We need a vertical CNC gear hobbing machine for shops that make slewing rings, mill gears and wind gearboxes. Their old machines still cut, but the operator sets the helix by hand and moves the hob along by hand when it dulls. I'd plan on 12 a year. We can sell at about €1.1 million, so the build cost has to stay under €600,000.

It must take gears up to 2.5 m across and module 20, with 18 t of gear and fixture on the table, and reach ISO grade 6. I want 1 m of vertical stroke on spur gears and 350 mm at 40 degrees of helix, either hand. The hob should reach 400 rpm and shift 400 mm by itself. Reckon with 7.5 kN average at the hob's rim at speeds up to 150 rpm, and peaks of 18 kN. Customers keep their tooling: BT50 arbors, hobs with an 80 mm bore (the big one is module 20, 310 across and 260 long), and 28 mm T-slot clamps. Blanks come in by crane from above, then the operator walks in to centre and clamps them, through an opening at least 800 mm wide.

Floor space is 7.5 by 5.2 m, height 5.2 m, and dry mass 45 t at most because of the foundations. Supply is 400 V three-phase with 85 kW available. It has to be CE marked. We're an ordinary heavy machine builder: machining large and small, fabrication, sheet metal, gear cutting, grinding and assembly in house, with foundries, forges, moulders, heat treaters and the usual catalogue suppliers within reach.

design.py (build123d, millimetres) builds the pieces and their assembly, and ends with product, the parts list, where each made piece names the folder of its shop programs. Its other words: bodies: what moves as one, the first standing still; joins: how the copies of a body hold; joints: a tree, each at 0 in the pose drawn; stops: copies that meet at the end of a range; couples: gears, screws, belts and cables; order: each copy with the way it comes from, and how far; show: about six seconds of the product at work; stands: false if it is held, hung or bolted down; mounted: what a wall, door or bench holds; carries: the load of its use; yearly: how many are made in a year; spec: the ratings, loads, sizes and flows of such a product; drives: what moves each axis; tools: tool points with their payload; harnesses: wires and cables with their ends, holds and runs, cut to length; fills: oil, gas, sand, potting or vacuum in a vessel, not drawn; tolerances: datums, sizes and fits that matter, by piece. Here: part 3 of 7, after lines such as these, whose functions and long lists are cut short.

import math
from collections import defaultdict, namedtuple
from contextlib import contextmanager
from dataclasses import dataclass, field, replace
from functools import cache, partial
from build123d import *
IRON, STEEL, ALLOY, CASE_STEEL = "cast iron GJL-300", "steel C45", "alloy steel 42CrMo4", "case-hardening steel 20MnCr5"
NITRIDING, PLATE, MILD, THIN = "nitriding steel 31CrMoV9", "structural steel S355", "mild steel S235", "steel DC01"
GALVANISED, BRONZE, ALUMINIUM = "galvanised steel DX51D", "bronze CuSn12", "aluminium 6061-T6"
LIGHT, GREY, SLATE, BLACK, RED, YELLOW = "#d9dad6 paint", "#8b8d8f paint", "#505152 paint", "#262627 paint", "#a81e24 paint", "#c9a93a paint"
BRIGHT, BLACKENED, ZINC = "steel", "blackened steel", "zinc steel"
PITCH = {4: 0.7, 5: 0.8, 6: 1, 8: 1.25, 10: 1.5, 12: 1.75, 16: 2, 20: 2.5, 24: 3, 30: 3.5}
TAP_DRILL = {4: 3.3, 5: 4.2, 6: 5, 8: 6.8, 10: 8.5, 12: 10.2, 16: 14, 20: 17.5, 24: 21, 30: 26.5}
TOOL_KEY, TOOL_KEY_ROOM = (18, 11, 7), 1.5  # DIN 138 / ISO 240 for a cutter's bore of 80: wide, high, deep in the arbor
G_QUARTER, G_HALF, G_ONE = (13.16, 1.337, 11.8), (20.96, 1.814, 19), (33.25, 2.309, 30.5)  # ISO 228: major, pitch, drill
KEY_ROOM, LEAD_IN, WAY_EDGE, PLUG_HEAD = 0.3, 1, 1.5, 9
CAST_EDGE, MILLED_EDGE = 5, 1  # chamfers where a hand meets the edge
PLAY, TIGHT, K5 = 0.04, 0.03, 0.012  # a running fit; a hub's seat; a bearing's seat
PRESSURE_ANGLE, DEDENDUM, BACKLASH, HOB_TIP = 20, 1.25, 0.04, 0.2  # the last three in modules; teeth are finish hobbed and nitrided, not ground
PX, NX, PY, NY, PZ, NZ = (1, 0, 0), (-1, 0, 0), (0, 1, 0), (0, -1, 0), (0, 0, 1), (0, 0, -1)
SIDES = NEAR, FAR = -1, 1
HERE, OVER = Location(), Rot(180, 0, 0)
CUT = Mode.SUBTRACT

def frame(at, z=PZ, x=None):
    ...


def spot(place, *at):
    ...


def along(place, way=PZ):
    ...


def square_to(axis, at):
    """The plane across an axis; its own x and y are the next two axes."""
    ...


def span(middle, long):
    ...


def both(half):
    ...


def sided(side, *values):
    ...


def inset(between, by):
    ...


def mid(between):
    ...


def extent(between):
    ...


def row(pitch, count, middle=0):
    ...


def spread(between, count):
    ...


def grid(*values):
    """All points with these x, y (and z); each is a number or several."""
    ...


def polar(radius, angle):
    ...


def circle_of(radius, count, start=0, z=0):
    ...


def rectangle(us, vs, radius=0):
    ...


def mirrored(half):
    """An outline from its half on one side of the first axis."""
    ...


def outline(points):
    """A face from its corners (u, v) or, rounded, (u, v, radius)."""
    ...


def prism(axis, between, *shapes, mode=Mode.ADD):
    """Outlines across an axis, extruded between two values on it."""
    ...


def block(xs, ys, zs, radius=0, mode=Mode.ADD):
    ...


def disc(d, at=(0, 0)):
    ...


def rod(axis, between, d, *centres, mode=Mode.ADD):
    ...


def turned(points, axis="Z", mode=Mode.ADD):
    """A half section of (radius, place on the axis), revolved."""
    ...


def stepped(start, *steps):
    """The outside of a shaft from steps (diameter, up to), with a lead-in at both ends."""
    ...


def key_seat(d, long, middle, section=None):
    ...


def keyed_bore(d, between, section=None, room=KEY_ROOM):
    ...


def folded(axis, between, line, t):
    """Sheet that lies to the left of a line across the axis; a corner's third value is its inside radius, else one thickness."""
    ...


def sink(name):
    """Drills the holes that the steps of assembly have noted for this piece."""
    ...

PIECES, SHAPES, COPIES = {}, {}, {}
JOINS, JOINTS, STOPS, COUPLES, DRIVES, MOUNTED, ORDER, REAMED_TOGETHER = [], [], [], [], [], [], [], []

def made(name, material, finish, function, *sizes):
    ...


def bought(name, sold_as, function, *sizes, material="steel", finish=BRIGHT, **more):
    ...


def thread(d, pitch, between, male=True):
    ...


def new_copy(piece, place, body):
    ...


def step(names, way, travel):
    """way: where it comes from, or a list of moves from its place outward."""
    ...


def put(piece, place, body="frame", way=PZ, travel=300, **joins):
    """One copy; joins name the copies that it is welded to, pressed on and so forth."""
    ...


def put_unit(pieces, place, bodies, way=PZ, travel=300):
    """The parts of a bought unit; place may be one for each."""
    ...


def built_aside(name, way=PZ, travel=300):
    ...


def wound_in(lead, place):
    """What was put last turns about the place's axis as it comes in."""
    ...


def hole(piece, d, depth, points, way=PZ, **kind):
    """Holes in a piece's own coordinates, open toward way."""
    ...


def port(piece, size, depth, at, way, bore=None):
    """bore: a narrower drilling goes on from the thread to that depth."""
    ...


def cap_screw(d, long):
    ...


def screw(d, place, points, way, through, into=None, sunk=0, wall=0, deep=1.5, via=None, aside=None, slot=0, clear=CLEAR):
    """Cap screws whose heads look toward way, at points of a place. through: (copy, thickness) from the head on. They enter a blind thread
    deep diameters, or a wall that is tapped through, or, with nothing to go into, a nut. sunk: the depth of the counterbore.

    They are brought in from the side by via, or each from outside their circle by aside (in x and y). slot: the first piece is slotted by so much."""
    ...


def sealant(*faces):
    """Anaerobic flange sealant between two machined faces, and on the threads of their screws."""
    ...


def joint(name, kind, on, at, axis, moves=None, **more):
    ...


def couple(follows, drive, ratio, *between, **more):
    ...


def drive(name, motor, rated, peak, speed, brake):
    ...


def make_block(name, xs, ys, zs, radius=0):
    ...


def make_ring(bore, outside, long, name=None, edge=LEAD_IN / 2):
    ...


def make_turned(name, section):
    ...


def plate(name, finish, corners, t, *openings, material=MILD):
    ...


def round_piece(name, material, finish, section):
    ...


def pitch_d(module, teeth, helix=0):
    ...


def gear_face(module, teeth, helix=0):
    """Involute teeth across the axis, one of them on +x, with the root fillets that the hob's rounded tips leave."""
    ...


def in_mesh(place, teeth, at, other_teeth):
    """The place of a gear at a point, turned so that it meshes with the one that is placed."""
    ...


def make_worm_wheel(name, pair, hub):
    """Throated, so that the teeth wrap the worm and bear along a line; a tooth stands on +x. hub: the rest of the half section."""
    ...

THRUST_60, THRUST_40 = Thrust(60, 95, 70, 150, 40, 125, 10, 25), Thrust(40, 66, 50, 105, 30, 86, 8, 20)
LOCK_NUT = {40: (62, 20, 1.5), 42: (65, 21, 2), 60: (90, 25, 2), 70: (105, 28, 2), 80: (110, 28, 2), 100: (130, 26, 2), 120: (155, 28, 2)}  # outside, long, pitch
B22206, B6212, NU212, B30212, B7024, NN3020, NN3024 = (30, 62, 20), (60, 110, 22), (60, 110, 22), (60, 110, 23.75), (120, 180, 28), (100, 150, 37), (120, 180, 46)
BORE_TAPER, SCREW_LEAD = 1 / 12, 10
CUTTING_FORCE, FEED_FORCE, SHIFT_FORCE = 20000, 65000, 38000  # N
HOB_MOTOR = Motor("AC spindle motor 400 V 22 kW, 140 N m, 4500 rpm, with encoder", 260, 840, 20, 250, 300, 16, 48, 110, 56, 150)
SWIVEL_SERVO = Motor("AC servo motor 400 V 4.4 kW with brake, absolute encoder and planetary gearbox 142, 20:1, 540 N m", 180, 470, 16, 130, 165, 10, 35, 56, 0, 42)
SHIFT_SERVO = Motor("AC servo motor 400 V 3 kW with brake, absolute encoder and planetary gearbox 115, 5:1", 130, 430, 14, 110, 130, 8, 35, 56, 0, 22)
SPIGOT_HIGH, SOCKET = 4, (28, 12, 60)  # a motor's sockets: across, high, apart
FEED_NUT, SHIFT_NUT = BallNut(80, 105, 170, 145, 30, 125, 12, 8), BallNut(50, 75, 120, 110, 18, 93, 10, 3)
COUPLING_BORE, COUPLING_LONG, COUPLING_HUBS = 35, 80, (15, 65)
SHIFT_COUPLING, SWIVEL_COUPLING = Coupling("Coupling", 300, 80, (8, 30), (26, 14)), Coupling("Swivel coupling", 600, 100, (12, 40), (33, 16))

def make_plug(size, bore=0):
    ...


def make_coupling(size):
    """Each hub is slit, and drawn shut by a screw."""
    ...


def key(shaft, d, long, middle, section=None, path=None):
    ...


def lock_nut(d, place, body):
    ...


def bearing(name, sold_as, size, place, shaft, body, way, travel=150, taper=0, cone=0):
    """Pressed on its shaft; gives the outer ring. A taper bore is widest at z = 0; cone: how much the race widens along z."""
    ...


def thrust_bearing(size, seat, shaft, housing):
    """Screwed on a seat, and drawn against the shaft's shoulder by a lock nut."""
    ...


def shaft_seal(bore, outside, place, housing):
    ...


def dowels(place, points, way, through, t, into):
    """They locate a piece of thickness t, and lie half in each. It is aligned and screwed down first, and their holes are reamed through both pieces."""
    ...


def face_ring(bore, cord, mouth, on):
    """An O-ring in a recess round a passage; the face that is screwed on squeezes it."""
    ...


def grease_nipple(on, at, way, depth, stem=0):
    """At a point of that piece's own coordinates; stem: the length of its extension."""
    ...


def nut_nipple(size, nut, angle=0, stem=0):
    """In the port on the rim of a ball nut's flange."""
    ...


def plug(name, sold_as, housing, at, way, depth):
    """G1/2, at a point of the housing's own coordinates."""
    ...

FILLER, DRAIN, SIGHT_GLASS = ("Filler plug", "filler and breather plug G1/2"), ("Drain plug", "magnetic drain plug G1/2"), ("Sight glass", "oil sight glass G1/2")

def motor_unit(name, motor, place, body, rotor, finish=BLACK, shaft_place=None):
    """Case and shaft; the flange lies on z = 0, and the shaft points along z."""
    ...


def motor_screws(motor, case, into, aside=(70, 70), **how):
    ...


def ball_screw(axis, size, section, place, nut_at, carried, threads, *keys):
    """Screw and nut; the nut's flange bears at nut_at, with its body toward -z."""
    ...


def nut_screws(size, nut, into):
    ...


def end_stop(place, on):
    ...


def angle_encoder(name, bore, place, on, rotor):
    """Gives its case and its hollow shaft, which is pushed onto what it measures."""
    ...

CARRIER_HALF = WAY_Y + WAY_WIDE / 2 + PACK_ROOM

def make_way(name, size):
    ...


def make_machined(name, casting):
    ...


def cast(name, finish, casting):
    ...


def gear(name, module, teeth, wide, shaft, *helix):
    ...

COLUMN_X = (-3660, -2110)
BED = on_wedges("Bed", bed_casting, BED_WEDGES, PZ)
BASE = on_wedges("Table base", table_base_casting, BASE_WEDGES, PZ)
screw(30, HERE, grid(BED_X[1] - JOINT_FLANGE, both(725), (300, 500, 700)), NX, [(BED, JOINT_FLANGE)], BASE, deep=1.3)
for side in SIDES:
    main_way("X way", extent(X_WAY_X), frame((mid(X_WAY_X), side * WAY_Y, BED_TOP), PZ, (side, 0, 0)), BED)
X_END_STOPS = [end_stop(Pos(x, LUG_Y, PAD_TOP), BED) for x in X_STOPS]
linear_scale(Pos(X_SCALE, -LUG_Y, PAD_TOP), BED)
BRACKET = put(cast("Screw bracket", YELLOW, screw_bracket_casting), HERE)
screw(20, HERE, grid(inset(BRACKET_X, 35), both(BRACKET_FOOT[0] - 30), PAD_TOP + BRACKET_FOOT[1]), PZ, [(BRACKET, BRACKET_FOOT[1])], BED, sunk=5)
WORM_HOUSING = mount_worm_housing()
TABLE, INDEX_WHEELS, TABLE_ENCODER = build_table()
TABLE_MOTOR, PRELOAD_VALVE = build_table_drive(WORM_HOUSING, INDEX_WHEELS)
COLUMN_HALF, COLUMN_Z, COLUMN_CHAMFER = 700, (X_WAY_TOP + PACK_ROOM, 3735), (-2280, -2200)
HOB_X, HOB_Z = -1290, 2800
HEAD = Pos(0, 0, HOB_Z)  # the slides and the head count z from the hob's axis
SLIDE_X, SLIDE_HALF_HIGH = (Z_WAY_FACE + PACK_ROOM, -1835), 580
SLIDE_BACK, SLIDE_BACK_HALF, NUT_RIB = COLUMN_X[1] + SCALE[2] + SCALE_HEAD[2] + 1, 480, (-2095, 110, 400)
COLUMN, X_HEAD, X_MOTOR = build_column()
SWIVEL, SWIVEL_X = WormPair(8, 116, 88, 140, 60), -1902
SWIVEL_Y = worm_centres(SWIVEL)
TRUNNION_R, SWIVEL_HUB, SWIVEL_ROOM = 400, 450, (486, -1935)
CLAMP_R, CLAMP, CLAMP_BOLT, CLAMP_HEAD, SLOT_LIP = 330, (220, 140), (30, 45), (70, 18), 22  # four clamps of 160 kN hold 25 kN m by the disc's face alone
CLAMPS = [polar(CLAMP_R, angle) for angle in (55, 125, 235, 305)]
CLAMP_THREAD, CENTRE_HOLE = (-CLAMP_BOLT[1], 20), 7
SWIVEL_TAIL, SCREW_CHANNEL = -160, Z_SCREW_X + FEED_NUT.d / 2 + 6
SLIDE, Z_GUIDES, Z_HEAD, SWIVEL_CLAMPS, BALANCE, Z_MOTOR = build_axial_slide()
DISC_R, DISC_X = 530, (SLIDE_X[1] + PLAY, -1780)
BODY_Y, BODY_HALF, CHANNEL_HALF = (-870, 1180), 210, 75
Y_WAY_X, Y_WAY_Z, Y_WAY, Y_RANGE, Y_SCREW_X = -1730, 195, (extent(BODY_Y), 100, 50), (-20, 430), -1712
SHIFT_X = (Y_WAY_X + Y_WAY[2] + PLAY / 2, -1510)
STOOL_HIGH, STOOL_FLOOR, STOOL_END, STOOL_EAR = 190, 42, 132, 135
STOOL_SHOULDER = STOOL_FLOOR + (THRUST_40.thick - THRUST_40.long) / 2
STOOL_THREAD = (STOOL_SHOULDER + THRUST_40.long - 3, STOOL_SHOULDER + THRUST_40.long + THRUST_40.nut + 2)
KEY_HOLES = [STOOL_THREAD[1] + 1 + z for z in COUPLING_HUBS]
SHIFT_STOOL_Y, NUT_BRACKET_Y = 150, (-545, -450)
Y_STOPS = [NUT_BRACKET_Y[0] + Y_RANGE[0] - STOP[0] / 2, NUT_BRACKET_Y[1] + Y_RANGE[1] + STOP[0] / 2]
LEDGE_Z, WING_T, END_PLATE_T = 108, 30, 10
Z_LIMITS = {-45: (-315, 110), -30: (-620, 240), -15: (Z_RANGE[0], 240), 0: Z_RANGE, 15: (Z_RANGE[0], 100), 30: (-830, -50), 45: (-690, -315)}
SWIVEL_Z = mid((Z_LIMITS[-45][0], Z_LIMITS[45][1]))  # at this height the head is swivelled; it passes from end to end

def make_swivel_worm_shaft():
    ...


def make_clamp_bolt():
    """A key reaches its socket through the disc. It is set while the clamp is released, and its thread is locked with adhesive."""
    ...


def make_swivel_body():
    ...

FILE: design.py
def drive_stool_blank():
    with BuildPart() as stool:
        block(both(80), both(80), (0, STOOL_HIGH))
        block(both(80), both(STOOL_EAR), (0, STOOL_FLOOR))
    return stool.part


def winged_outline(half, wings, radius=0):
    """A block that lies in the channel, with wings over its ledges."""
    low, top = (x - Y_SCREW_X for x in wings)
    return mirrored([(-half, half), (low, half), (low, STOOL_EAR), (top, STOOL_EAR), (top, half, radius), (half, half)])


NUT_WINGS = (Y_WAY_X + 8, SHIFT_X[0])
SHIFT_STOOL, NUT_BRACKET = winged_outline(64, (Y_WAY_X, Y_WAY_X + WING_T), 5), winged_outline(62, NUT_WINGS)


def geared_drive(name, motor, size, place, stool, shaft, finish, turn=0):
    """In the stool: the shaft's fixed bearing and a coupling; on it, the geared servo."""
    piece, _, body = COPIES[stool]
    rotor = COPIES[shaft].body
    hole(piece, motor.spigot, STOOL_HIGH - STOOL_FLOOR, [(0, 0, STOOL_HIGH)], fit=True)
    hole(piece, THRUST_40.hub + 4, STOOL_FLOOR, [(0, 0, STOOL_FLOOR)], through=True)
    thrust_bearing(THRUST_40, place * Pos(0, 0, STOOL_FLOOR), shaft, stool)
    (d, long), screws = size.screw, grid(*size.seat, COUPLING_HUBS)
    bought(size.piece, f"bellows coupling with clamping hubs, {size.torque} N m, bores {COUPLING_BORE}", make_coupling, size, material="aluminium", finish="aluminium",
           threads=[{"male": False, "d": d, "pitch": PITCH[d], "from": [x, -1, z], "to": [x, -26, z]} for x, _, z in screws])
    seat = place * Pos(0, 0, STOOL_THREAD[1] + 1) * Rot(0, 0, turn - 90)
    with built_aside(f"{name} coupling", along(place), 150):
        coupling = put(size.piece, seat, rotor, clamp=shaft)
        step([new_copy(cap_screw(d, long), seat * frame(at, PY), rotor) for at in screws], along(seat, PY), 60)
    flange = place * Pos(0, 0, STOOL_HIGH) * Rot(0, 0, turn) * OVER
    parts = motor_unit(name, motor, flange, body, rotor, finish)
    JOINS.append([coupling, parts[1], "clamp"])
    motor_screws(motor, parts[0], stool, (100, 0))
    joint(rotor, "hinge", body, place.position, along(place))
    return parts


def build_swivel():
    hub = [(SWIVEL_HUB, SWIVEL.wide / 2), (SWIVEL_HUB, DISC_X[0] - SWIVEL_X), (TRUNNION_R, DISC_X[0] - SWIVEL_X), (TRUNNION_R, -SWIVEL.wide / 2)]
    with built_aside("swivel body", PX, 300):
        body = put(made("Swivel body", IRON, GREY, make_swivel_body), HEAD, "swivel")
        place = HEAD * frame((SWIVEL_X, 0, 0), PX)
        wheel = put(made("Swivel wheel", BRONZE, "bronze", make_worm_wheel, "Swivel wheel", SWIVEL, hub), place, "swivel", NX)
        screw(16, place, circle_of(mid((TRUNNION_R, SWIVEL_HUB)), 8, 22.5, -SWIVEL.wide / 2), NZ, [(wheel, hub[1][1] + SWIVEL.wide / 2)], body, sunk=17)
    bolt, d = made("Clamp bolt", ALLOY, BLACKENED, make_clamp_bolt), CLAMP_BOLT[0]
    PIECES[bolt]["threads"] = [thread(d, PITCH[d], CLAMP_THREAD)]
    for at, clamp in zip(CLAMPS, SWIVEL_CLAMPS):
        put(bolt, HEAD * frame((SLIDE_BACK, *at), PX), "slide", PX, 320, glue=clamp)
    hole("Swivel body", CLAMP_HEAD[0] + 2, 16, [(DISC_X[1], *at) for at in CLAMPS], PX, fit=True)
    place = HEAD * frame((SWIVEL_X, SWIVEL_Y, 0), PZ, NY)
    with built_aside("swivel worm", PZ, 820):
        shaft = put(made("Swivel worm shaft", NITRIDING, BRIGHT, make_swivel_worm_shaft), place, "swivel worm")
        ring = bearing("Bearing 22206", "spherical roller bearing 22206 E, 30 x 62 x 20", B22206, place * Pos(0, 0, SWIVEL_TAIL + LEAD_IN), shaft, "slide", NZ)
        JOINS.append([ring, SLIDE, "press"])
    wound_in(math.pi * SWIVEL.module, place)
    for d, to in ((SWIVEL.d + 2 * SWIVEL.module + 4, SWIVEL_TAIL + 50), (B22206[1], SWIVEL_TAIL - 3)):
        hole("Axial slide", d, SLIDE_HALF_HIGH - to, [(SWIVEL_X, SWIVEL_Y, SLIDE_HALF_HIGH)], fit=True)
    grease_nipple(SLIDE, (SWIVEL_X, CARRIER_HALF, -20), PY, CARRIER_HALF - SWIVEL_Y - SWIVEL.d / 2 - SWIVEL.module)
    top = HEAD * Pos(SWIVEL_X, SWIVEL_Y, SLIDE_HALF_HIGH)
    stool = put(made("Drive stool", IRON, SLATE, make_machined, "Drive stool", drive_stool_blank), top, "slide")
    hole("Drive stool", 24, 20, grid(0, 80, KEY_HOLES), PY)  # for the coupling's key
    screw(12, top, grid(both(42), both(STOOL_EAR - 22), STOOL_FLOOR), PZ, [(stool, STOOL_FLOOR)], SLIDE)
    joint("a axis", "hinge", "slide", (SLIDE_X[1], 0, HOB_Z), PX, "swivel", range=(min(Z_LIMITS), max(Z_LIMITS)), after={"z axis": SWIVEL_Z})
    motor = geared_drive("Swivel motor", SWIVEL_SERVO, SWIVEL_COUPLING, top, stool, shaft, GREY, 90)
    couple("swivel worm", "a axis", -SWIVEL.teeth, shaft, wheel)
    drive("a axis", motor, 26000, 32000, 5, True)
    return body, motor


def build_shift_drive():
    for side in SIDES:
        place = HEAD * frame((Y_WAY_X, mid(BODY_Y), side * Y_WAY_Z), PX, (0, side, 0))
        way = put(made("Y way", ALLOY, BRIGHT, make_way, "Y way", Y_WAY), place, "swivel", PX)
        screw(16, place, grid(row(235, 9), -15, Y_WAY[2]), PZ, [(way, Y_WAY[2])], SWIVEL_BODY, sunk=19)
    stops = [end_stop(HEAD * frame((Y_WAY_X, y, LEDGE_Z), PX), SWIVEL_BODY) for y in Y_STOPS]
    place = HEAD * frame((Y_SCREW_X, SHIFT_STOOL_Y, 0), PY)
    nut_at = NUT_BRACKET_Y[1] - SHIFT_STOOL_Y
    section = stepped(nut_at + Y_RANGE[0] - SHIFT_NUT.long - 20, (SHIFT_NUT.d, STOOL_SHOULDER), (40, STOOL_THREAD[1]), (COUPLING_BORE, STOOL_END))
    joint("y axis", "slide", "swivel", (SHIFT_X[0], 0, HOB_Z), PY, "head", range=Y_RANGE)
    with built_aside("shift drive", PX):
        spindle, nut = ball_screw("Y", SHIFT_NUT, section, place, nut_at, "head", [thread(40, LOCK_NUT[40][2], STOOL_THREAD)])
        bracket = put(plate("Nut bracket", BLACKENED, NUT_BRACKET, extent(NUT_BRACKET_Y), material=PLATE), place * Pos(0, 0, NUT_BRACKET_Y[0] - SHIFT_STOOL_Y), "head", NY)
        hole("Nut bracket", SHIFT_NUT.body, extent(NUT_BRACKET_Y), [(0, 0, extent(NUT_BRACKET_Y))], through=True, fit=True)
        nut_screws(SHIFT_NUT, nut, bracket)
        stool = put(plate("Shift stool", SLATE, SHIFT_STOOL, STOOL_HIGH, material=PLATE), place, "swivel", PY)
        hole("Shift stool", 24, 14, grid(64, 0, KEY_HOLES), PX)  # for the coupling's key
        motor = geared_drive("Shift motor", SHIFT_SERVO, SHIFT_COUPLING, place, stool, spindle, BLACK)
    screw(16, HEAD, grid(Y_WAY_X + WING_T, span(SHIFT_STOOL_Y + STOOL_HIGH / 2, 130), both(LEDGE_Z)), PX, [(stool, WING_T)], SWIVEL_BODY)
    couple("y screw", "y axis", -360 / SCREW_LEAD, spindle, nut, unit=True)
    STOPS.extend({"joint": "y axis", "at": at, "between": [bracket, stop]} for at, stop in zip(Y_RANGE, stops))
    drive("y axis", motor, SHIFT_FORCE, 60000, 25, True)
    cover = plate("End plate", BLACK, rectangle(both(BODY_HALF + 20), (DISC_X[0] + 4, SHIFT_X[0] - 3), 10), END_PLATE_T, disc(80, (0, DISC_X[1] + 15)))
    cover = put(cover, HEAD * square_to("Y", BODY_Y[0] - END_PLATE_T).location, "swivel", NY)
    screw(10, HEAD, grid(DISC_X[1] - 15, BODY_Y[0] - END_PLATE_T, both(BODY_HALF - 30)), NY, [(cover, END_PLATE_T)], SWIVEL_BODY)
    return bracket, nut, motor


SWIVEL_BODY, SWIVEL_MOTOR = build_swivel()
Y_NUT_BRACKET, Y_NUT, SHIFT_MOTOR = build_shift_drive()

# ======================================================================== hob head (B)
SHIFT_Y, SHIFT_HALF, SHIFT_CHANNEL = (-850, 700), 320, -1638
LIP_Z, KEEPER_Z, SHIM_T = Y_WAY_Z + Y_WAY[1] / 2 + PLAY / 2, 292, 1
KEEPER_SEAT = Y_WAY_X - PLAY / 2 + SHIM_T  # the keepers lie on shims, which are thinned to take up lift
Y_KEEPER = (extent(SHIFT_Y), SHIFT_HALF - BODY_HALF - 6, 40)
GIB_LONG, GIB_THICK, GIB_WIDE, GIB_HEAD, GIB_SHIM = 400, (24, 16), 46, (16, 70), 8  # taper 1 in 50: a shim 0.5 thinner takes up 0.01
CASE_Y, CASE_FLOOR, CASE_LID, CASE_BACK = (SHIFT_Y[1], 960), 730, 45, -1655
BARREL_D, BARREL_Y, BARREL_BLENDS, CASE_BLEND = 340, 260, (15, 60), 25  # the barrel's blends: at its nose, into the case
EDGE_SLOT, EDGE_SLOTS = (30, 70, 25), 7  # wide, long, deep; ribs stand between them
OIL_GROOVE, OIL_GROOVES_Z = (10, 2), (-165, 234)  # near the upper edge of each way
FIRST_MODULE, FIRST_TEETH, FIRST_HELIX, FIRST_Y = 4, (26, 125), 15, (745, 805)
FINAL_MODULE, FINAL_TEETH, FINAL_Y = 6, (35, 73), (825, 925)
SPINDLE_AT = Vector(0, HOB_X)  # the three axes, as (z, x)
PINION_AT = SPINDLE_AT + Vector(polar(FINAL_MODULE * sum(FINAL_TEETH) / 2, -13))
MOTOR_AT = PINION_AT + Vector(polar(pitch_d(FIRST_MODULE, sum(FIRST_TEETH), FIRST_HELIX) / 2, -55))
JETS, JET_SEAT = [(-1552, mid(FIRST_Y), 34), (-1395, 740, 56), (-1395, 940, 56)], (26, 5)  # x, y and depth: over the first mesh and the two taper bearings
GEAR_ROOMS = [(SPINDLE_AT, 508), (PINION_AT, 544), (MOTOR_AT, 150), (Vector(555, JETS[0][0]), 100)]  # the last is the bay of the first jet
SUMP_AT, SUMP = (-258, HOB_X - 60), (30, (825, 865))  # in the middle of the case, so that it lies under oil at any swivel
GEAR_PUMP, PUMP_SPIGOT, PUMP_SCREWS, PUMP_TANG = (70, 70), (32, 6), both(50), (12, 6, 8)  # the tang: across, thick, deep in its slot
GEAR_CASE = [(-290, CASE_BACK, 30), (-290, HOB_X + 275, 230), (120, HOB_X + 275, 500), (520, HOB_X + 190, 260), (640, HOB_X - 90, 200), (640, -1788, 30), (350, -1788, 30), (350, CASE_BACK)]
CASE_TOP, LID_FACE = GEAR_CASE[5][0], CASE_Y[1] + CASE_LID
COOLANT_PORT, COOLANT_RING = (-1605, LID_FACE, 120), (34, 3)
GAUGE_Y, GAUGE_D, TAPER_LONG, TAPER = 180, 69.85, 101.8, 7 / 24  # BT50
NOSE_D, DRIVE_SLOT, DRIVE_KEY, DRIVE_KEY_R, DRIVE_KEY_IN = 128.57, (35.4, 25.7), (26, 25.4, 28), 49.5, 12.5  # BT50
SPINDLE_BORE, SPINDLE_END, SEAL_SEAT, TAIL_D = 26, 1095, 115, 90
FRONT_ROLLERS, REAR_ROLLERS, FRONT_RING = 280, 965, 10
THRUST_Y = [FRONT_ROLLERS + NN3024[2] + k * B7024[2] for k in range(3)]
SPINDLE_THREADS = {120: (THRUST_Y[2] - 3, THRUST_Y[2] + 32), 100: (REAR_ROLLERS + NN3020[2], REAR_ROLLERS + NN3020[2] + 29)}

SPINDLE_KEY, FIRST_KEY = (110, 90, mid(FINAL_Y)), (70, 56, mid(FIRST_Y))
FLYWHEEL_D, FLYWHEEL_Y, FLYWHEEL_CASE, FLYWHEEL_LID = 370, (1040, 1110), (215, 17, 1120), (-4, 12)  # the case: radius, floor, end; the lid: spigot, face
FLYWHEEL_KEY, TANG_FLOOR = (55, 63, mid(FLYWHEEL_Y)), FLYWHEEL_Y[1] - PUMP_TANG[2] - 1
PINION_BEARINGS = (CASE_FLOOR - B30212[2], REAR_ROLLERS)
SETTING_RING = (97, B30212[1] - 0.5, 3)  # ground at assembly, to leave the taper bearings 0.03 to 0.05 of end play
HOB_D, HOB_LONG, HOB_BORE, HOB_MODULE, HOB_GASHES = 310, 260, 80, 20, 12
JOURNAL_D, JOURNAL_PLAY = 120, 0.2  # pressing the bush in takes 0.05 of the play
ARBOR_FLANGE, ARBOR_SPACER, ARBOR_SLEEVE = GAUGE_Y - 38, (HOB_BORE, 105, 100), (HOB_BORE, JOURNAL_D - JOURNAL_PLAY, 350)
HOB_Y = ARBOR_FLANGE - 2 * ARBOR_SPACER[2] - HOB_LONG / 2
SLEEVE_Y = HOB_Y - HOB_LONG / 2 - 3 * ARBOR_SPACER[2] - ARBOR_SLEEVE[2]
ARBOR_THREAD, HOB_KEY = (SLEEVE_Y - 45, SLEEVE_Y + 4), (HOB_BORE, 220, HOB_Y, TOOL_KEY)
OUTBOARD_WIDE, OUTBOARD_BORE, OUTBOARD_BOSS, OUTBOARD_FOOT, OUTBOARD_Z, OUTBOARD_PITCH = 160, 150, 125, (270, 40), 228, 85
TONGUE, TONGUE_END = (40, 10), -220


def head_axis(at, y=0):
    return HEAD * frame((at.Y, y, at.X), PY)


def guide_outline():
    """Between the lips, as (y, z); the lower lip has a taper seat for a gib at each end."""
    (near, far), slope = SHIFT_Y, -extent(GIB_THICK) / GIB_LONG
    mouth = -LIP_Z - GIB_THICK[0] - 30 * slope
    return [(near - 30, mouth), (near + GIB_LONG + 30, -LIP_Z - GIB_THICK[1] + 30 * slope), (far - GIB_LONG - 30, -LIP_Z - GIB_THICK[1] + 30 * slope), (far + 30, mouth),
            (far + 30, LIP_Z), (near - 30, LIP_Z)]


def gib_outline():
    out = -GIB_SHIM - GIB_HEAD[0]
    return [(out, 0), (GIB_LONG, 0), (GIB_LONG, GIB_THICK[1]), (-GIB_SHIM, GIB_THICK[0] - GIB_SHIM * extent(GIB_THICK) / GIB_LONG, 7.5), (-GIB_SHIM, GIB_HEAD[1]), (out, GIB_HEAD[1])]


def gear_case_blank():
    """Its front edge is rounded, but for the motor's pad and where it joins the slide."""
    pad = outline(GEAR_CASE) & outline(rectangle(both(1000), (SLIDE_X[1], MOTOR_AT.Y + HOB_MOTOR.square / 2 + 10)))
    with BuildPart() as case:
        prism("Y", CASE_Y, GEAR_CASE)
        fillet(case.faces().sort_by(Axis.Y)[0].edges(), CASE_BLEND)
        prism("Y", CASE_Y, pad.face())
    return case.part


def shift_slide_casting():
    r, (nose, root) = BARREL_D / 2, BARREL_BLENDS
    barrel = [(0, BARREL_Y), (r, BARREL_Y, nose), (r, CASE_Y[0], root), (r + root, CASE_Y[0]), (r + root, CASE_FLOOR), (0, CASE_FLOOR)]
    with BuildPart() as slide:
        block((KEEPER_SEAT, SHIFT_X[1]), SHIFT_Y, both(SHIFT_HALF))
        add(gear_case_blank())
        revolve(Pos(HOB_X, 0) * outline(barrel), Axis((HOB_X, 0, 0), PY))
        prism("Y", (BARREL_Y + 20, CASE_Y[0]), [(-210, SHIFT_X[1]), (210, SHIFT_X[1]), (r - 5, HOB_X), (5 - r, HOB_X)])
        block((KEEPER_SEAT, SHIFT_CHANNEL), (SHIFT_Y[0], CASE_Y[1]), both(CHANNEL_HALF), mode=CUT)
        for at, d in GEAR_ROOMS:
            rod("Y", (CASE_FLOOR, CASE_Y[1]), d, tuple(at), mode=CUT)
        prism("Y", SUMP[1], rectangle((SUMP_AT[0] - 10, SUMP_AT[0] + 30), span(SUMP_AT[1], SUMP[0]), 8), mode=CUT)
    return slide.part


def make_shift_slide():
    with BuildPart() as slide:
        add(shift_slide_casting())
        for axis, between, corner, toward in slide_edges():
            prism(axis, between, edge_break(corner, toward), mode=CUT)
        prism("X", (KEEPER_SEAT, SHIFT_X[0]), guide_outline(), mode=CUT)
        prism("X", (SHIFT_X[0], SHIFT_X[0] + OIL_GROOVE[1]), *oil_grooves(), mode=CUT)
        prism("X", (SHIFT_X[1] - TONGUE[1], SHIFT_X[1]), tongue_groove(), mode=CUT)
        prism("X", (SHIFT_X[1] - EDGE_SLOT[2], SHIFT_X[1]), *edge_slots(), mode=CUT)
        sink("Shift slide")
    return slide.part


def slide_edges():
    """Those that the hands meet when a hob is changed: the axis of each, its ends, its place across that axis, and the way of the air."""
    return [*[("Y", (SHIFT_Y[0], CASE_Y[0] - CASE_BLEND), (side * SHIFT_HALF, SHIFT_X[1]), (side, 1)) for side in SIDES],
            *[("X", (KEEPER_SEAT, SHIFT_X[1]), (SHIFT_Y[0], side * SHIFT_HALF), (-1, side)) for side in SIDES], ("Z", both(SHIFT_HALF), (SHIFT_X[1], SHIFT_Y[0]), (1, -1))]


def edge_break(corner, toward, past=5):
    """The section of the cut that chamfers a corner."""
    return [(corner[0] + toward[0] * u, corner[1] + toward[1] * v) for u, v in ((-MILLED_EDGE - past, past), (past, -MILLED_EDGE - past), (past, past))]


def oil_grooves():
    return [rectangle(inset(SHIFT_Y, 50), span(z, OIL_GROOVE[0]), 4.5) for z in OIL_GROOVES_Z]


def edge_slots():
    """In the upper and the lower edge, between the keepers' screws."""
    wide, long, _ = EDGE_SLOT
    places = row(OUTBOARD_PITCH, EDGE_SLOTS, mid(SHIFT_Y) - 5.5 * OUTBOARD_PITCH)
    return [rectangle(span(y, wide), sided(side, SHIFT_HALF - long, SHIFT_HALF + wide), 13) for y, side in grid(places, SIDES)]


def tongue_groove():
    return rectangle((SHIFT_Y[0] - 30, TONGUE_END), span(0, TONGUE[0]), 13)


def gear_lid_outline():
    return [*GEAR_CASE, *[(z, x) for x, z in mirrored([(CASE_BACK, CHANNEL_HALF), (SHIFT_CHANNEL, CHANNEL_HALF)])]]


def spindle_section():
    """The roller bearings sit on 1 in 12 tapers. Each is driven up against a ring that is ground to give 3 microns of preload."""
    front, rear = (size[0] + BORE_TAPER * size[2] for size in (NN3024, NN3020))
    small = (GAUGE_D - TAPER * TAPER_LONG) / 2
    steps = [(NOSE_D, GAUGE_Y + 2), (NOSE_D, BARREL_Y - 35), (145, BARREL_Y - 35), (145, FRONT_ROLLERS - FRONT_RING), (front, FRONT_ROLLERS - FRONT_RING), (front, FRONT_ROLLERS),
             (120 + K5, THRUST_Y[0]), (120 + K5, SPINDLE_THREADS[120][0]), *grid(120, SPINDLE_THREADS[120]), (SEAL_SEAT, SPINDLE_THREADS[120][1]), (SEAL_SEAT, FINAL_Y[0]),
             *grid(SPINDLE_KEY[0] + TIGHT, (FINAL_Y[0], FINAL_Y[1] - 1)), (rear, FINAL_Y[1] - 1), (rear, REAR_ROLLERS), (100 + K5, SPINDLE_THREADS[100][0]), *grid(100, SPINDLE_THREADS[100]),
             (TAIL_D, SPINDLE_THREADS[100][1]), (TAIL_D, SPINDLE_END - 2), (TAIL_D - 4, SPINDLE_END)]
    return [(GAUGE_D / 2, GAUGE_Y), (NOSE_D / 2 - 2, GAUGE_Y), *[(d / 2, y) for d, y in steps], (SPINDLE_BORE / 2, SPINDLE_END),
            (SPINDLE_BORE / 2, GAUGE_Y + TAPER_LONG + 50), (small, GAUGE_Y + TAPER_LONG + 50), (small, GAUGE_Y + TAPER_LONG)]


def make_spindle():
    with BuildPart() as spindle:
        turned(spindle_section())
        key_seat(*SPINDLE_KEY)
        block(both(NOSE_D), span(0, DRIVE_KEY[1]), (GAUGE_Y, GAUGE_Y + DRIVE_KEY_IN), mode=CUT)
        sink("Spindle")
    return spindle.part


def arbor_section():
    groove, flank = GAUGE_Y - 23.2, 7.5 * math.tan(math.radians(30))
    return [*stepped(ARBOR_THREAD[0], (70, ARBOR_THREAD[1]), (HOB_BORE - PLAY / 2, ARBOR_FLANGE), (100, GAUGE_Y))[:-3], (50, groove - 3.5 - flank), (42.5, groove - 3.5),
            (42.5, groove + 3.5), (50, groove + 3.5 + flank), (50, GAUGE_Y - 3), (GAUGE_D / 2, GAUGE_Y - 3), (GAUGE_D / 2, GAUGE_Y),
            ((GAUGE_D - TAPER * TAPER_LONG) / 2, GAUGE_Y + TAPER_LONG), (0, GAUGE_Y + TAPER_LONG)]


def drive_slot():
    return rectangle(span(0, DRIVE_SLOT[1]), (ARBOR_FLANGE + 4, GAUGE_Y + 20), 11)


def make_arbor():
    with BuildPart() as arbor:
        turned(arbor_section())
        key_seat(*HOB_KEY)
        for side in SIDES:
            prism("X", sided(side, DRIVE_SLOT[0], 60), drive_slot(), mode=CUT)
        sink("Arbor")
    return arbor.part


def make_hob():
    lead, root, tip, slope = math.pi * HOB_MODULE, HOB_D / 2 - 2.5 * HOB_MODULE, HOB_D / 2, math.tan(math.radians(PRESSURE_ANGLE))
    tooth = Plane.XZ * outline(mirrored([(r, lead / 4 - (r - tip + DEDENDUM * HOB_MODULE) * slope) for r in (root - 4, tip - 2)]))
    count = int((HOB_LONG - lead) / lead * HOB_GASHES) + 1
    with BuildPart() as hob:
        rod("Z", span(0, HOB_LONG), 2 * root)
        extrude([Pos(0, 0, z) * Rot(0, 0, 360 * z / lead) * tooth for z in row(lead / HOB_GASHES, count)], 24)
        keyed_bore(HOB_BORE, span(0, HOB_LONG), TOOL_KEY, TOOL_KEY_ROOM)
    return hob.part


def pinion_section(teeth_d):
    return stepped(PINION_BEARINGS[0], (60 + K5, CASE_FLOOR), (FIRST_KEY[0] + TIGHT, FIRST_Y[1]), (100, FINAL_Y[0]), (teeth_d, FINAL_Y[1]), (75, PINION_BEARINGS[1]),
                   (60 + K5, FLYWHEEL_Y[0]), (FLYWHEEL_KEY[0] + TIGHT, FLYWHEEL_Y[1]))


def make_pinion_shaft():
    with BuildPart() as shaft:
        turned(pinion_section(110))
        prism("Z", FINAL_Y, gear_face(FINAL_MODULE, FINAL_TEETH[0]))
        key_seat(*FIRST_KEY)
        key_seat(*FLYWHEEL_KEY)
        prism("Z", (TANG_FLOOR, FLYWHEEL_Y[1]), rectangle(span(0, PUMP_TANG[1]), both(PUMP_TANG[0]), PUMP_TANG[1] / 2), mode=CUT)
    return shaft.part


def make_gear_pump():
    """Its flange lies on z = 0."""
    square, long = GEAR_PUMP
    with BuildPart() as pump:
        block(inset(PUMP_SCREWS, -12), span(0, square), (0, 12), 12)
        block(span(0, square), span(0, square), (12, long), 8)
        rod("Z", (-PUMP_SPIGOT[1], 0), PUMP_SPIGOT[0] - PLAY)
        rod("Z", (-PUMP_SPIGOT[1], 30), PUMP_TANG[0] + 0.1, mode=CUT)
        sink("Gear oil pump")
    return pump.part


def make_pump_shaft():
    d, thick, deep = PUMP_TANG
    end = FLYWHEEL_Y[1] - deep - FLYWHEEL_CASE[2] - FLYWHEEL_LID[1]
    with BuildPart() as shaft:
        turned(stepped(end, (d, 30 - PLAY)))
        prism("Z", (end, end + deep), *[rectangle(sided(side, thick / 2 - 0.05, d), both(d)) for side in SIDES], mode=CUT)
    return shaft.part


def make_flywheel():
    with BuildPart() as flywheel:
        turned(stepped(0, (FLYWHEEL_D, extent(FLYWHEEL_Y))))
        keyed_bore(FLYWHEEL_KEY[0], (0, extent(FLYWHEEL_Y)))
    return flywheel.part


def outboard_casting():
    sole = SHIFT_X[1] - HOB_X
    foot = sole + OUTBOARD_FOOT[1]
    with BuildPart() as bracket:
        prism("Z", (0, OUTBOARD_WIDE), mirrored([(sole - TONGUE[1] + 2, (TONGUE[0] - PLAY) / 2), (sole, (TONGUE[0] - PLAY) / 2), (sole, OUTBOARD_FOOT[0]), (foot, OUTBOARD_FOOT[0], 6),
                                                 (foot, 200), (-60, 200, 60), (OUTBOARD_BOSS, 85, 90)]))
    return bracket.part


def cap_section(bore, spigot, outside, levels):
    """From the spigot's end over the seat to the outer face, which lies toward +z."""
    end, seat, top = levels
    return [(bore / 2 + 1, end), ((spigot - PLAY) / 2, end), ((spigot - PLAY) / 2, seat), (outside / 2, seat), (outside / 2, top - 3), (outside / 2 - 3, top), (bore / 2 + 1, top),
            (bore / 2, top - 1), (bore / 2, end + 1)]


def build_spindle(slide):
    at = partial(head_axis, SPINDLE_AT)
    with built_aside("spindle", NY, 900):
        spindle = put(made("Spindle", CASE_STEEL, BLACKENED, make_spindle), at(), "spindle")
        put(made("Front preload ring", STEEL, BRIGHT, make_ring, 124, 145, FRONT_RING), at(FRONT_ROLLERS - FRONT_RING), "spindle", PY, 900)
        rings = [bearing("Bearing NN3024", "double-row cylindrical roller bearing NN3024 K, taper bore, 120 x 180 x 46", NN3024, at(FRONT_ROLLERS), spindle, "head", PY, 900, BORE_TAPER),
                 *[bearing("Bearing 7024", "angular contact spindle bearing 7024, 120 x 180 x 28", B7024, at(y), spindle, "head", PY, 900) for y in THRUST_Y[:2]]]
        lock_nut(120, at(THRUST_Y[2]), "spindle")
        made("Drive key", ALLOY, BLACKENED, make_block, "Drive key", span(0, DRIVE_KEY[0]), span(0, DRIVE_KEY[1] - PLAY / 2), (0, DRIVE_KEY[2]), 2)
        for x in both(DRIVE_KEY_R):
            place = at(GAUGE_Y + DRIVE_KEY_IN) * Pos(x, 0) * OVER
            screw(8, place, [(0, 0, DRIVE_KEY[2])], PZ, [(put("Drive key", place, "spindle", NY), DRIVE_KEY[2])], spindle, sunk=10)
    JOINS.extend([ring, slide, "press"] for ring in rings)
    for d, to in ((NN3024[1], THRUST_Y[2]), (164, CASE_Y[0] - 10), (SEAL_SEAT + 10, CASE_FLOOR)):
        hole("Shift slide", d, to - BARREL_Y, [(HOB_X, BARREL_Y, 0)], NY, fit=True, through=to == CASE_FLOOR)
    hole("Shift slide", 140, 12, [(HOB_X, CASE_FLOOR, 0)], PY, fit=True)
    place = at(BARREL_Y) * OVER
    cap = put(round_piece("Nose cap", STEEL, YELLOW, cap_section(145.6, NN3024[1], 270, (BARREL_Y - FRONT_ROLLERS, 0, 30))[1:-1] + [(72.8, -8), (80, -8), (80, BARREL_Y - FRONT_ROLLERS)]),
              place, "head", NY)
    screw(10, place, circle_of(112, 6, 30, 30), PZ, [(cap, 30)], slide, sunk=11)
    shaft_seal(SEAL_SEAT, 140, at(CASE_FLOOR - 12), slide)
    return spindle


def build_gear_train(slide, spindle):
    at, taper_rollers = partial(head_axis, SPINDLE_AT), "precision bearing with tapered rollers, 60 x 110 x 23.75, class P5"
    pinion_place = in_mesh(at(), FINAL_TEETH[1], head_axis(PINION_AT).position, FINAL_TEETH[0])
    on_pinion = lambda y: pinion_place * Pos(0, 0, y)
    flange = head_axis(MOTOR_AT, CASE_Y[0]) * Rot(0, 0, -90)
    meshed = in_mesh(pinion_place, FIRST_TEETH[1], flange.position, FIRST_TEETH[0])
    with built_aside("hob motor", NY, 150):
        motor = motor_unit("Hob motor", HOB_MOTOR, flange, "head", "hob motor", SLATE, meshed)
        small = put(gear("Motor pinion", FIRST_MODULE, FIRST_TEETH[0], extent(FIRST_Y) + 6, HOB_MOTOR.shaft, FIRST_HELIX), meshed * Pos(0, 0, FIRST_Y[0] - 3 - CASE_Y[0]), "hob motor", PY,
                    press=motor[1])
    sealant(motor[0], slide)
    motor_screws(HOB_MOTOR, motor[0], slide)
    hole("Shift slide", HOB_MOTOR.spigot, SPIGOT_HIGH + 1, [(MOTOR_AT.Y, CASE_Y[0], MOTOR_AT.X)], NY, fit=True)
    hole("Shift slide", 130, CASE_FLOOR - CASE_Y[0], [(MOTOR_AT.Y, CASE_Y[0], MOTOR_AT.X)], NY, through=True)
    with built_aside("pinion shaft", PY, 320):
        pinion = put(made("Pinion shaft", NITRIDING, BRIGHT, make_pinion_shaft), pinion_place, "pinion shaft")
        key(pinion, *FIRST_KEY)
        first = put(gear("First wheel", FIRST_MODULE, FIRST_TEETH[1], extent(FIRST_Y), FIRST_KEY[0], -FIRST_HELIX), on_pinion(FIRST_Y[0]), "pinion shaft", NY, press=pinion)
        JOINS.append([bearing("Bearing 30212", taper_rollers, B30212, on_pinion(PINION_BEARINGS[0]), pinion, "head", NY, cone=6), slide, "press"])
    wound_in(-math.pi * pitch_d(FIRST_MODULE, FIRST_TEETH[1], FIRST_HELIX) / math.tan(math.radians(FIRST_HELIX)), pinion_place)
    hole("Shift slide", B30212[1], CASE_FLOOR - CASE_Y[0], [(PINION_AT.Y, CASE_Y[0], PINION_AT.X)], NY, through=True, fit=True)
    put(made("Setting ring", PLATE, BRIGHT, make_ring, *SETTING_RING, None, 0), head_axis(PINION_AT, PINION_BEARINGS[0]) * OVER, "head", NY, 60)
    place, end = head_axis(PINION_AT, CASE_Y[0]) * OVER, CASE_Y[0] - PINION_BEARINGS[0] + SETTING_RING[2]
    cap = put(round_piece("Pinion cap", STEEL, LIGHT, [*cap_section(94, B30212[1], 150, (end, 0, 16))[:6], (0, 16), (0, 0), (48, 0)]), place, "head", NY, 60)
    sealant(cap, slide)
    screw(8, place, circle_of(65, 4, 45, 16), PZ, [(cap, 16)], slide)
    hole("Pinion cap", TAP_DRILL[12], 12, [(0, 0, 16)], thread=(12, PITCH[12], 8))  # for a puller
    key(spindle, *SPINDLE_KEY, path=[(30, 0, 0), (0, 400, 0)])
    wheel = put(gear("Spindle gear", FINAL_MODULE, FINAL_TEETH[1], extent(FINAL_Y), SPINDLE_KEY[0]), at(FINAL_Y[0]), "spindle", PY, press=spindle)
    put(made("Rear preload ring", STEEL, BRIGHT, make_ring, 103.3, 122, REAR_ROLLERS - FINAL_Y[1]), at(FINAL_Y[1]), "spindle", PY)
    face_ring(*COOLANT_RING, HEAD * frame((COOLANT_PORT[0], CASE_Y[1], COOLANT_PORT[2]), PY), slide)
    lid = put(plate("Gear case lid", SLATE, gear_lid_outline(), CASE_LID, material=PLATE), HEAD * square_to("Y", CASE_Y[1]).location, "head", PY)
    corners = [(-260, -1625), (-255, -1440), (175, -1055), (200, -1638), (610, -1465), (610, -1758), (380, -1758)]
    sealant(lid, slide)
    screw(12, HEAD, [(x, LID_FACE, z) for z, x in corners], PY, [(lid, CASE_LID)], slide, sunk=13)
    dowels(HEAD, [(-1625, LID_FACE, -200), (-1758, LID_FACE, 550)], PY, lid, CASE_LID, slide)
    hole("Gear case lid", NN3020[1], LID_FACE - REAR_ROLLERS, [(*tuple(SPINDLE_AT)[:2], CASE_LID)], fit=True)
    hole("Gear case lid", NN3020[1] - 12, CASE_LID, [(*tuple(SPINDLE_AT)[:2], CASE_LID)], through=True)
    hole("Gear case lid", B30212[1], CASE_LID, [(*tuple(PINION_AT)[:2], CASE_LID)], through=True, fit=True)
    for ring in (bearing("Bearing NN3020", "double-row cylindrical roller bearing NN3020 K, taper bore, 100 x 150 x 37", NN3020, at(REAR_ROLLERS), spindle, "head", PY, 200, BORE_TAPER),
                 bearing("Bearing 30212", taper_rollers, B30212, on_pinion(PINION_BEARINGS[1] + B30212[2]) * OVER, pinion, "head", PY, 200, cone=6)):
        JOINS.append([ring, lid, "press"])
    lock_nut(100, at(SPINDLE_THREADS[100][0]), "spindle")
    place = at(LID_FACE)
    tail = round_piece("Tail cap", STEEL, BLACKENED, [*cap_section(134, NN3020[1], 200, (SPINDLE_THREADS[100][0] - LID_FACE, 0, 45))[:6], (55, 45), (55, 25), (68, 25)])
    tail = put(tail, place, "head", PY)
    sealant(tail, lid)
    screw(8, place, circle_of(87, 3, 75, 45), PZ, [(tail, 45)], lid)
    shaft_seal(TAIL_D, 110, at(LID_FACE + 32), tail)
    encoder = angle_encoder("Spindle encoder", TAIL_D, at(LID_FACE + 45), tail, "spindle")
    JOINS.append([encoder[1], spindle, "press"])
    place, (radius, floor, end) = head_axis(PINION_AT, LID_FACE), FLYWHEEL_CASE
    spigot, high = PINION_BEARINGS[1] + B30212[2] - LID_FACE, end - LID_FACE
    case = [(48, spigot), (B30212[1] / 2 - PLAY, spigot), (B30212[1] / 2 - PLAY, 0), (radius, 0), (radius, high), (radius - 22, high), (radius - 22, floor), (40, floor), (40, 0), (48, 0)]
    case = put(round_piece("Flywheel case", IRON, LIGHT, case), place, "head", PY)
    sealant(case, lid)
    screw(10, place, circle_of(85, 4, 45, floor), PZ, [(case, floor)], lid)
    shaft_seal(60, 80, place * Pos(0, 0, 3), case)
    key(pinion, *FLYWHEEL_KEY, path=[Vector(along(pinion_place, PX)) * 20, (0, 200, 0)])
    put(made("Flywheel", STEEL, BRIGHT, make_flywheel), on_pinion(FLYWHEEL_Y[0]), "pinion shaft", PY, press=pinion)
    (inner, outer), bore = FLYWHEEL_LID, PUMP_SPIGOT[0] / 2
    cover = [(bore, inner), (radius - 22 - PLAY, inner), (radius - 22 - PLAY, 0), (radius, 0), (radius, outer), (bore, outer)]
    cover = put(round_piece("Flywheel lid", ALUMINIUM, LIGHT, cover), place * Pos(0, 0, high), "head", PY)
    screw(6, place, circle_of(radius - 11, 3, 30, high + outer), PZ, [(cover, outer)], case, deep=1.25)
    for kind, at_lid in ((DRAIN, (-235, HOB_X)), (SIGHT_GLASS, (-150, HOB_X + 130)), (FILLER, (MOTOR_AT.X + 50, MOTOR_AT.Y))):
        plug(*kind, lid, (*at_lid, CASE_LID), PZ, CASE_LID + 1)
    joint("b axis", "hinge", "head", at(THRUST_Y[0]).position, PY, "spindle")
    joint("pinion shaft", "hinge", "head", on_pinion(FINAL_Y[0]).position, PY)
    joint("hob motor", "hinge", "head", flange.position, PY)
    couple("pinion shaft", "b axis", -FINAL_TEETH[1] / FINAL_TEETH[0], pinion, wheel)
    couple("hob motor", "pinion shaft", -FIRST_TEETH[1] / FIRST_TEETH[0], small, first)
    drive("b axis", motor, 1330, 2000, 2680, False)
    return motor, encoder[0], lid, oil_the_gears(slide, lid, cover, pinion)


def oil_the_gears(slide, lid, cover, pinion):
    """The pinion shaft drives a pump, which draws from the sump and sprays the first mesh and both taper bearings. Gives the pump and the nozzles."""
    sold_as, y = "reversible gear oil pump 4 cm3 with relief valve and three outlets, tang drive", FLYWHEEL_CASE[2] + FLYWHEEL_LID[1]
    unit = [bought("Gear oil pump", sold_as, make_gear_pump, finish=SLATE, grams=2400), bought("Gear oil pump shaft", sold_as, make_pump_shaft)]
    pump, _ = put_unit(unit, [head_axis(PINION_AT, y), COPIES[pinion].place * Pos(0, 0, y)], ["head", "pinion shaft"], PY, 60)
    screw(8, COPIES[pump].place, grid(PUMP_SCREWS, 0, 12), PZ, [(pump, 12)], cover, wall=extent(FLYWHEEL_LID))
    hole(COPIES[lid].piece, G_QUARTER[2], CASE_LID, [(*SUMP_AT, CASE_LID)], through=True, thread=(*G_QUARTER[:2], 16))
    hole("Shift slide", 10, CASE_Y[1] - SUMP[1][1] + 3, [(SUMP_AT[1], CASE_Y[1], SUMP_AT[0])], PY)
    nozzle = bought("Oil nozzle", "screw-in flat-fan oil nozzle G1/4, 1.5 L/min at 2 bar", make_plug, G_QUARTER, 2, material="brass", finish="brass", threads=[thread(*G_QUARTER[:2], (0, -12))])
    for x, y, depth in JETS:
        hole("Shift slide", *JET_SEAT, [(x, y, CASE_TOP)], fit=True)
        port("Shift slide", G_QUARTER, depth, (x, y, CASE_TOP - JET_SEAT[1]), PZ)
    return pump, [put(nozzle, HEAD * Pos(x, y, CASE_TOP - JET_SEAT[1]), "head", travel=30) for x, y, _ in JETS]


def mount_head(slide):
    screw(16, HEAD, grid(SHIFT_X[1], inset(NUT_BRACKET_Y, 25), both(LEDGE_Z)), PX, [(slide, extent(SHIFT_X))], Y_NUT_BRACKET, sunk=32, wall=extent(NUT_WINGS))
    floor, rim = SHIFT_X[1] - TONGUE[1], Y_SCREW_X + SHIFT_NUT.flange / 2
    hole("Shift slide", 9.5, floor - SHIFT_CHANNEL, [(floor, NUT_BRACKET_Y[1] + SHIFT_NUT.thick / 2, 0)], PX, through=True, counterbore=(20, 13))
    nut_nipple(SHIFT_NUT, Y_NUT, stem=round(floor - rim - 12))
    for side in SIDES:
        place = HEAD * frame((KEEPER_SEAT, mid(SHIFT_Y), side * (SHIFT_HALF - Y_KEEPER[1] / 2)), NX, (0, side, 0))
        shim = put(plate("Keeper shim", BRIGHT, rectangle(span(0, Y_KEEPER[0]), span(SHIFT_HALF - Y_KEEPER[1] / 2 - KEEPER_Z, 44)), SHIM_T, material=THIN), place, "head", PY, 2100)
        keeper = put(made("Y keeper", IRON, BLACKENED, make_way, "Y keeper", Y_KEEPER), place * Pos(0, 0, SHIM_T), "head", PY, 2100)
        screw(16, HEAD, grid(SHIFT_X[1], row(2 * OUTBOARD_PITCH, 9, mid(SHIFT_Y)), side * KEEPER_Z), PX, [(slide, SHIFT_X[1] - KEEPER_SEAT), (shim, SHIM_T)], keeper, sunk=20, wall=Y_KEEPER[2])
    for side, y in zip(SIDES, SHIFT_Y):
        place = HEAD * frame((Y_WAY_X + Y_WAY[2] / 2, y, -LIP_Z), (side, 0, 0), (0, -side, 0))
        gib = put(plate("Taper gib", BRIGHT, gib_outline(), GIB_WIDE, material=IRON), place * Pos(0, 0, -GIB_WIDE / 2), "head", (0, side, 0), 950)
        seat = place * frame((0, GIB_HEAD[1] - 18, 0), NX)
        shim = put(plate("Gib shim", BRIGHT, rectangle(span(0, 34), span(0, GIB_WIDE), 3), GIB_SHIM), seat, "head", NZ, 60)
        screw(10, seat, [(0, 0, GIB_SHIM + GIB_HEAD[0])], PZ, [(gib, GIB_HEAD[0]), (shim, GIB_SHIM)], slide)


def build_tool(slide):
    at = partial(head_axis, SPINDLE_AT)
    with built_aside("arbor", NY, 150):
        arbor = put(made("Arbor", CASE_STEEL, BLACKENED, make_arbor), at(), "spindle")
        spacer = made("Arbor spacer", ALLOY, BLACKENED, make_ring, *ARBOR_SPACER)
        for k in (1, 2):
            put(spacer, at(ARBOR_FLANGE - k * ARBOR_SPACER[2]), "spindle", NY, 1200)
        key(arbor, *HOB_KEY)
        put(bought("Hob", "hob with carbide inserts, module 20, 310 x 260, bore 80 with keyway DIN 138", make_hob, finish=BLACKENED), at(HOB_Y), "spindle", NY, 1000)
        for k in (1, 2, 3):
            put(spacer, at(HOB_Y - HOB_LONG / 2 - k * ARBOR_SPACER[2]), "spindle", NY, 800)
        put(made("Arbor sleeve", CASE_STEEL, BRIGHT, make_ring, *ARBOR_SLEEVE), at(SLEEVE_Y), "spindle", NY, 450)
        lock_nut(70, at(SLEEVE_Y) * OVER, "spindle")
    tip = GAUGE_Y + TAPER_LONG
    hole("Arbor", TAP_DRILL[24], 62, [(0, 0, tip)], thread=(24, PITCH[24], 48))
    PIECES["Arbor"]["threads"] = [thread(24, PITCH[24], (tip, tip - 48), False)]
    put(made("Drawbar", ALLOY, BLACKENED, make_drawbar), at(), "spindle", PY, 900)
    PIECES["Drawbar"]["threads"] = [thread(24, PITCH[24], DRAWBAR_THREAD)]
    place = at(SHIFT_Y[0])
    with built_aside("outboard bracket", NY, 400):
        bracket = put(cast("Outboard bracket", YELLOW, outboard_casting), place, "head")
        put(made("Outboard bush", BRONZE, "bronze", make_ring, JOURNAL_D, OUTBOARD_BORE + 2 * TIGHT, OUTBOARD_WIDE - 30, "Outboard bush"), place, "head", NY, press=bracket)
        cap = put(made("Outboard cap", STEEL, BLACKENED, make_ring, 122, 220, 20, "Outboard cap", 2), place * OVER, "head", NY)
        screw(10, place * OVER, circle_of(92, 4, 45, 20), PZ, [(cap, 20)], bracket)
        bought("Oil cup", "sight-feed oil cup G1/4", make_turned, None, stepped(-10, (G_QUARTER[0], 0), (20, 8), (36, 30)), material="brass", finish="brass", threads=[thread(*G_QUARTER[:2], (0, -10))])
        put("Oil cup", place * OIL_CUP, "head", along(place * OIL_CUP), 30)
    hole("Outboard bracket", OUTBOARD_BORE, OUTBOARD_WIDE, [(0, 0, OUTBOARD_WIDE)], through=True, fit=True)
    port("Outboard bracket", G_QUARTER, -OIL_CUP.position.Y - OUTBOARD_BORE / 2 + 3, OIL_CUP.position, NY)
    hole("Outboard bracket", 40, 35, [spot(OIL_CUP, 0, 0, 35)], NY, fit=True)
    hole("Outboard bush", 6, 17, [(0, -OUTBOARD_BORE / 2 - TIGHT, OIL_CUP.position.Z)], NY, through=True)
    stations = [SHIFT_Y[0] + (OUTBOARD_WIDE - OUTBOARD_PITCH) / 2 + k * OUTBOARD_PITCH for k in range(7)]
    screw(20, HEAD, grid(SHIFT_X[1] + OUTBOARD_FOOT[1], stations[:2], both(OUTBOARD_Z)), PX, [(bracket, OUTBOARD_FOOT[1])], slide, sunk=3)
    hole("Shift slide", TAP_DRILL[20], 46, grid(SHIFT_X[1], stations[2:], both(OUTBOARD_Z)), PX, thread=(20, PITCH[20], 38))


OIL_CUP = frame((0, -148, 65), NY)
DRAWBAR_THREAD, DRAWBAR_FLATS = (GAUGE_Y + TAPER_LONG - 38, GAUGE_Y + TAPER_LONG + 22), 36
DRAWBAR = stepped(DRAWBAR_THREAD[0], (24, SPINDLE_END), (48, SPINDLE_END + 35))


def make_drawbar():
    with BuildPart() as drawbar:
        turned(DRAWBAR)
        prism("Z", (SPINDLE_END + 10, SPINDLE_END + 35), *[rectangle(sided(side, DRAWBAR_FLATS / 2, 30), both(30)) for side in SIDES], mode=CUT)
    return drawbar.part


with built_aside("head", PX, 400):
    SHIFT_SLIDE = put(made("Shift slide", IRON, SLATE, make_shift_slide), HEAD, "head")
    SPINDLE = build_spindle(SHIFT_SLIDE)
    SPINDLE_MOTOR, SPINDLE_ENCODER, GEAR_LID, (GEAR_OIL_PUMP, OIL_NOZZLES) = build_gear_train(SHIFT_SLIDE, SPINDLE)
mount_head(SHIFT_SLIDE)
build_tool(SHIFT_SLIDE)

# ======================================================================== hood
HOOD_T, HOOD_Z, ROOF_T = 3, (COLUMN_Z[1], 4306), 4
HOOD_FRONT, HOOD_NOSE, HOOD_SLOPE = -2010, (-1945, 350), (4110, -3400)  # the nose: middle, radius; the slope: from z, to x
HOOD_PLAN = [(COLUMN_X[0], COLUMN_HALF), (-2240, COLUMN_HALF), (HOOD_FRONT, 565), (HOOD_FRONT, HOOD_NOSE[1])]
NOSE_TIP = (sum(HOOD_NOSE), HOOD_NOSE[1], HOOD_NOSE[1])
HOOD_CLEAT, HOOD_CLEATS = (60, 6), (-3500, -2500)
RAIL, JOIST, POST = (40, 40, 2), (40, 60, 4), (60, 60, 4)
ROOF_JOISTS, ROOF_SCREW_Y, TRIMMER_SCREWS_X, TRIMMER_Y = spread((-3372, -2460), 3), 600, (-2240, -2070), 504
COWL_NECK, COWL_CAP = (260, 320, 35), (400, 70, 88)  # the neck: bore, across, high; the cap: across, eaves, top
STAY_PAD = (100, 170, 10)


def make_hood_side(name, side):
    with BuildPart() as sheet:
        folded("Z", HOOD_Z, [(x, side * y) for x, y in HOOD_PLAN][::-side], HOOD_T)
        prism("Y", both(COLUMN_HALF), [(HOOD_SLOPE[0], COLUMN_X[0]), (HOOD_Z[1], HOOD_SLOPE[1]), (HOOD_Z[1], COLUMN_X[0])], mode=CUT)
        sink(name)
    return sheet.part
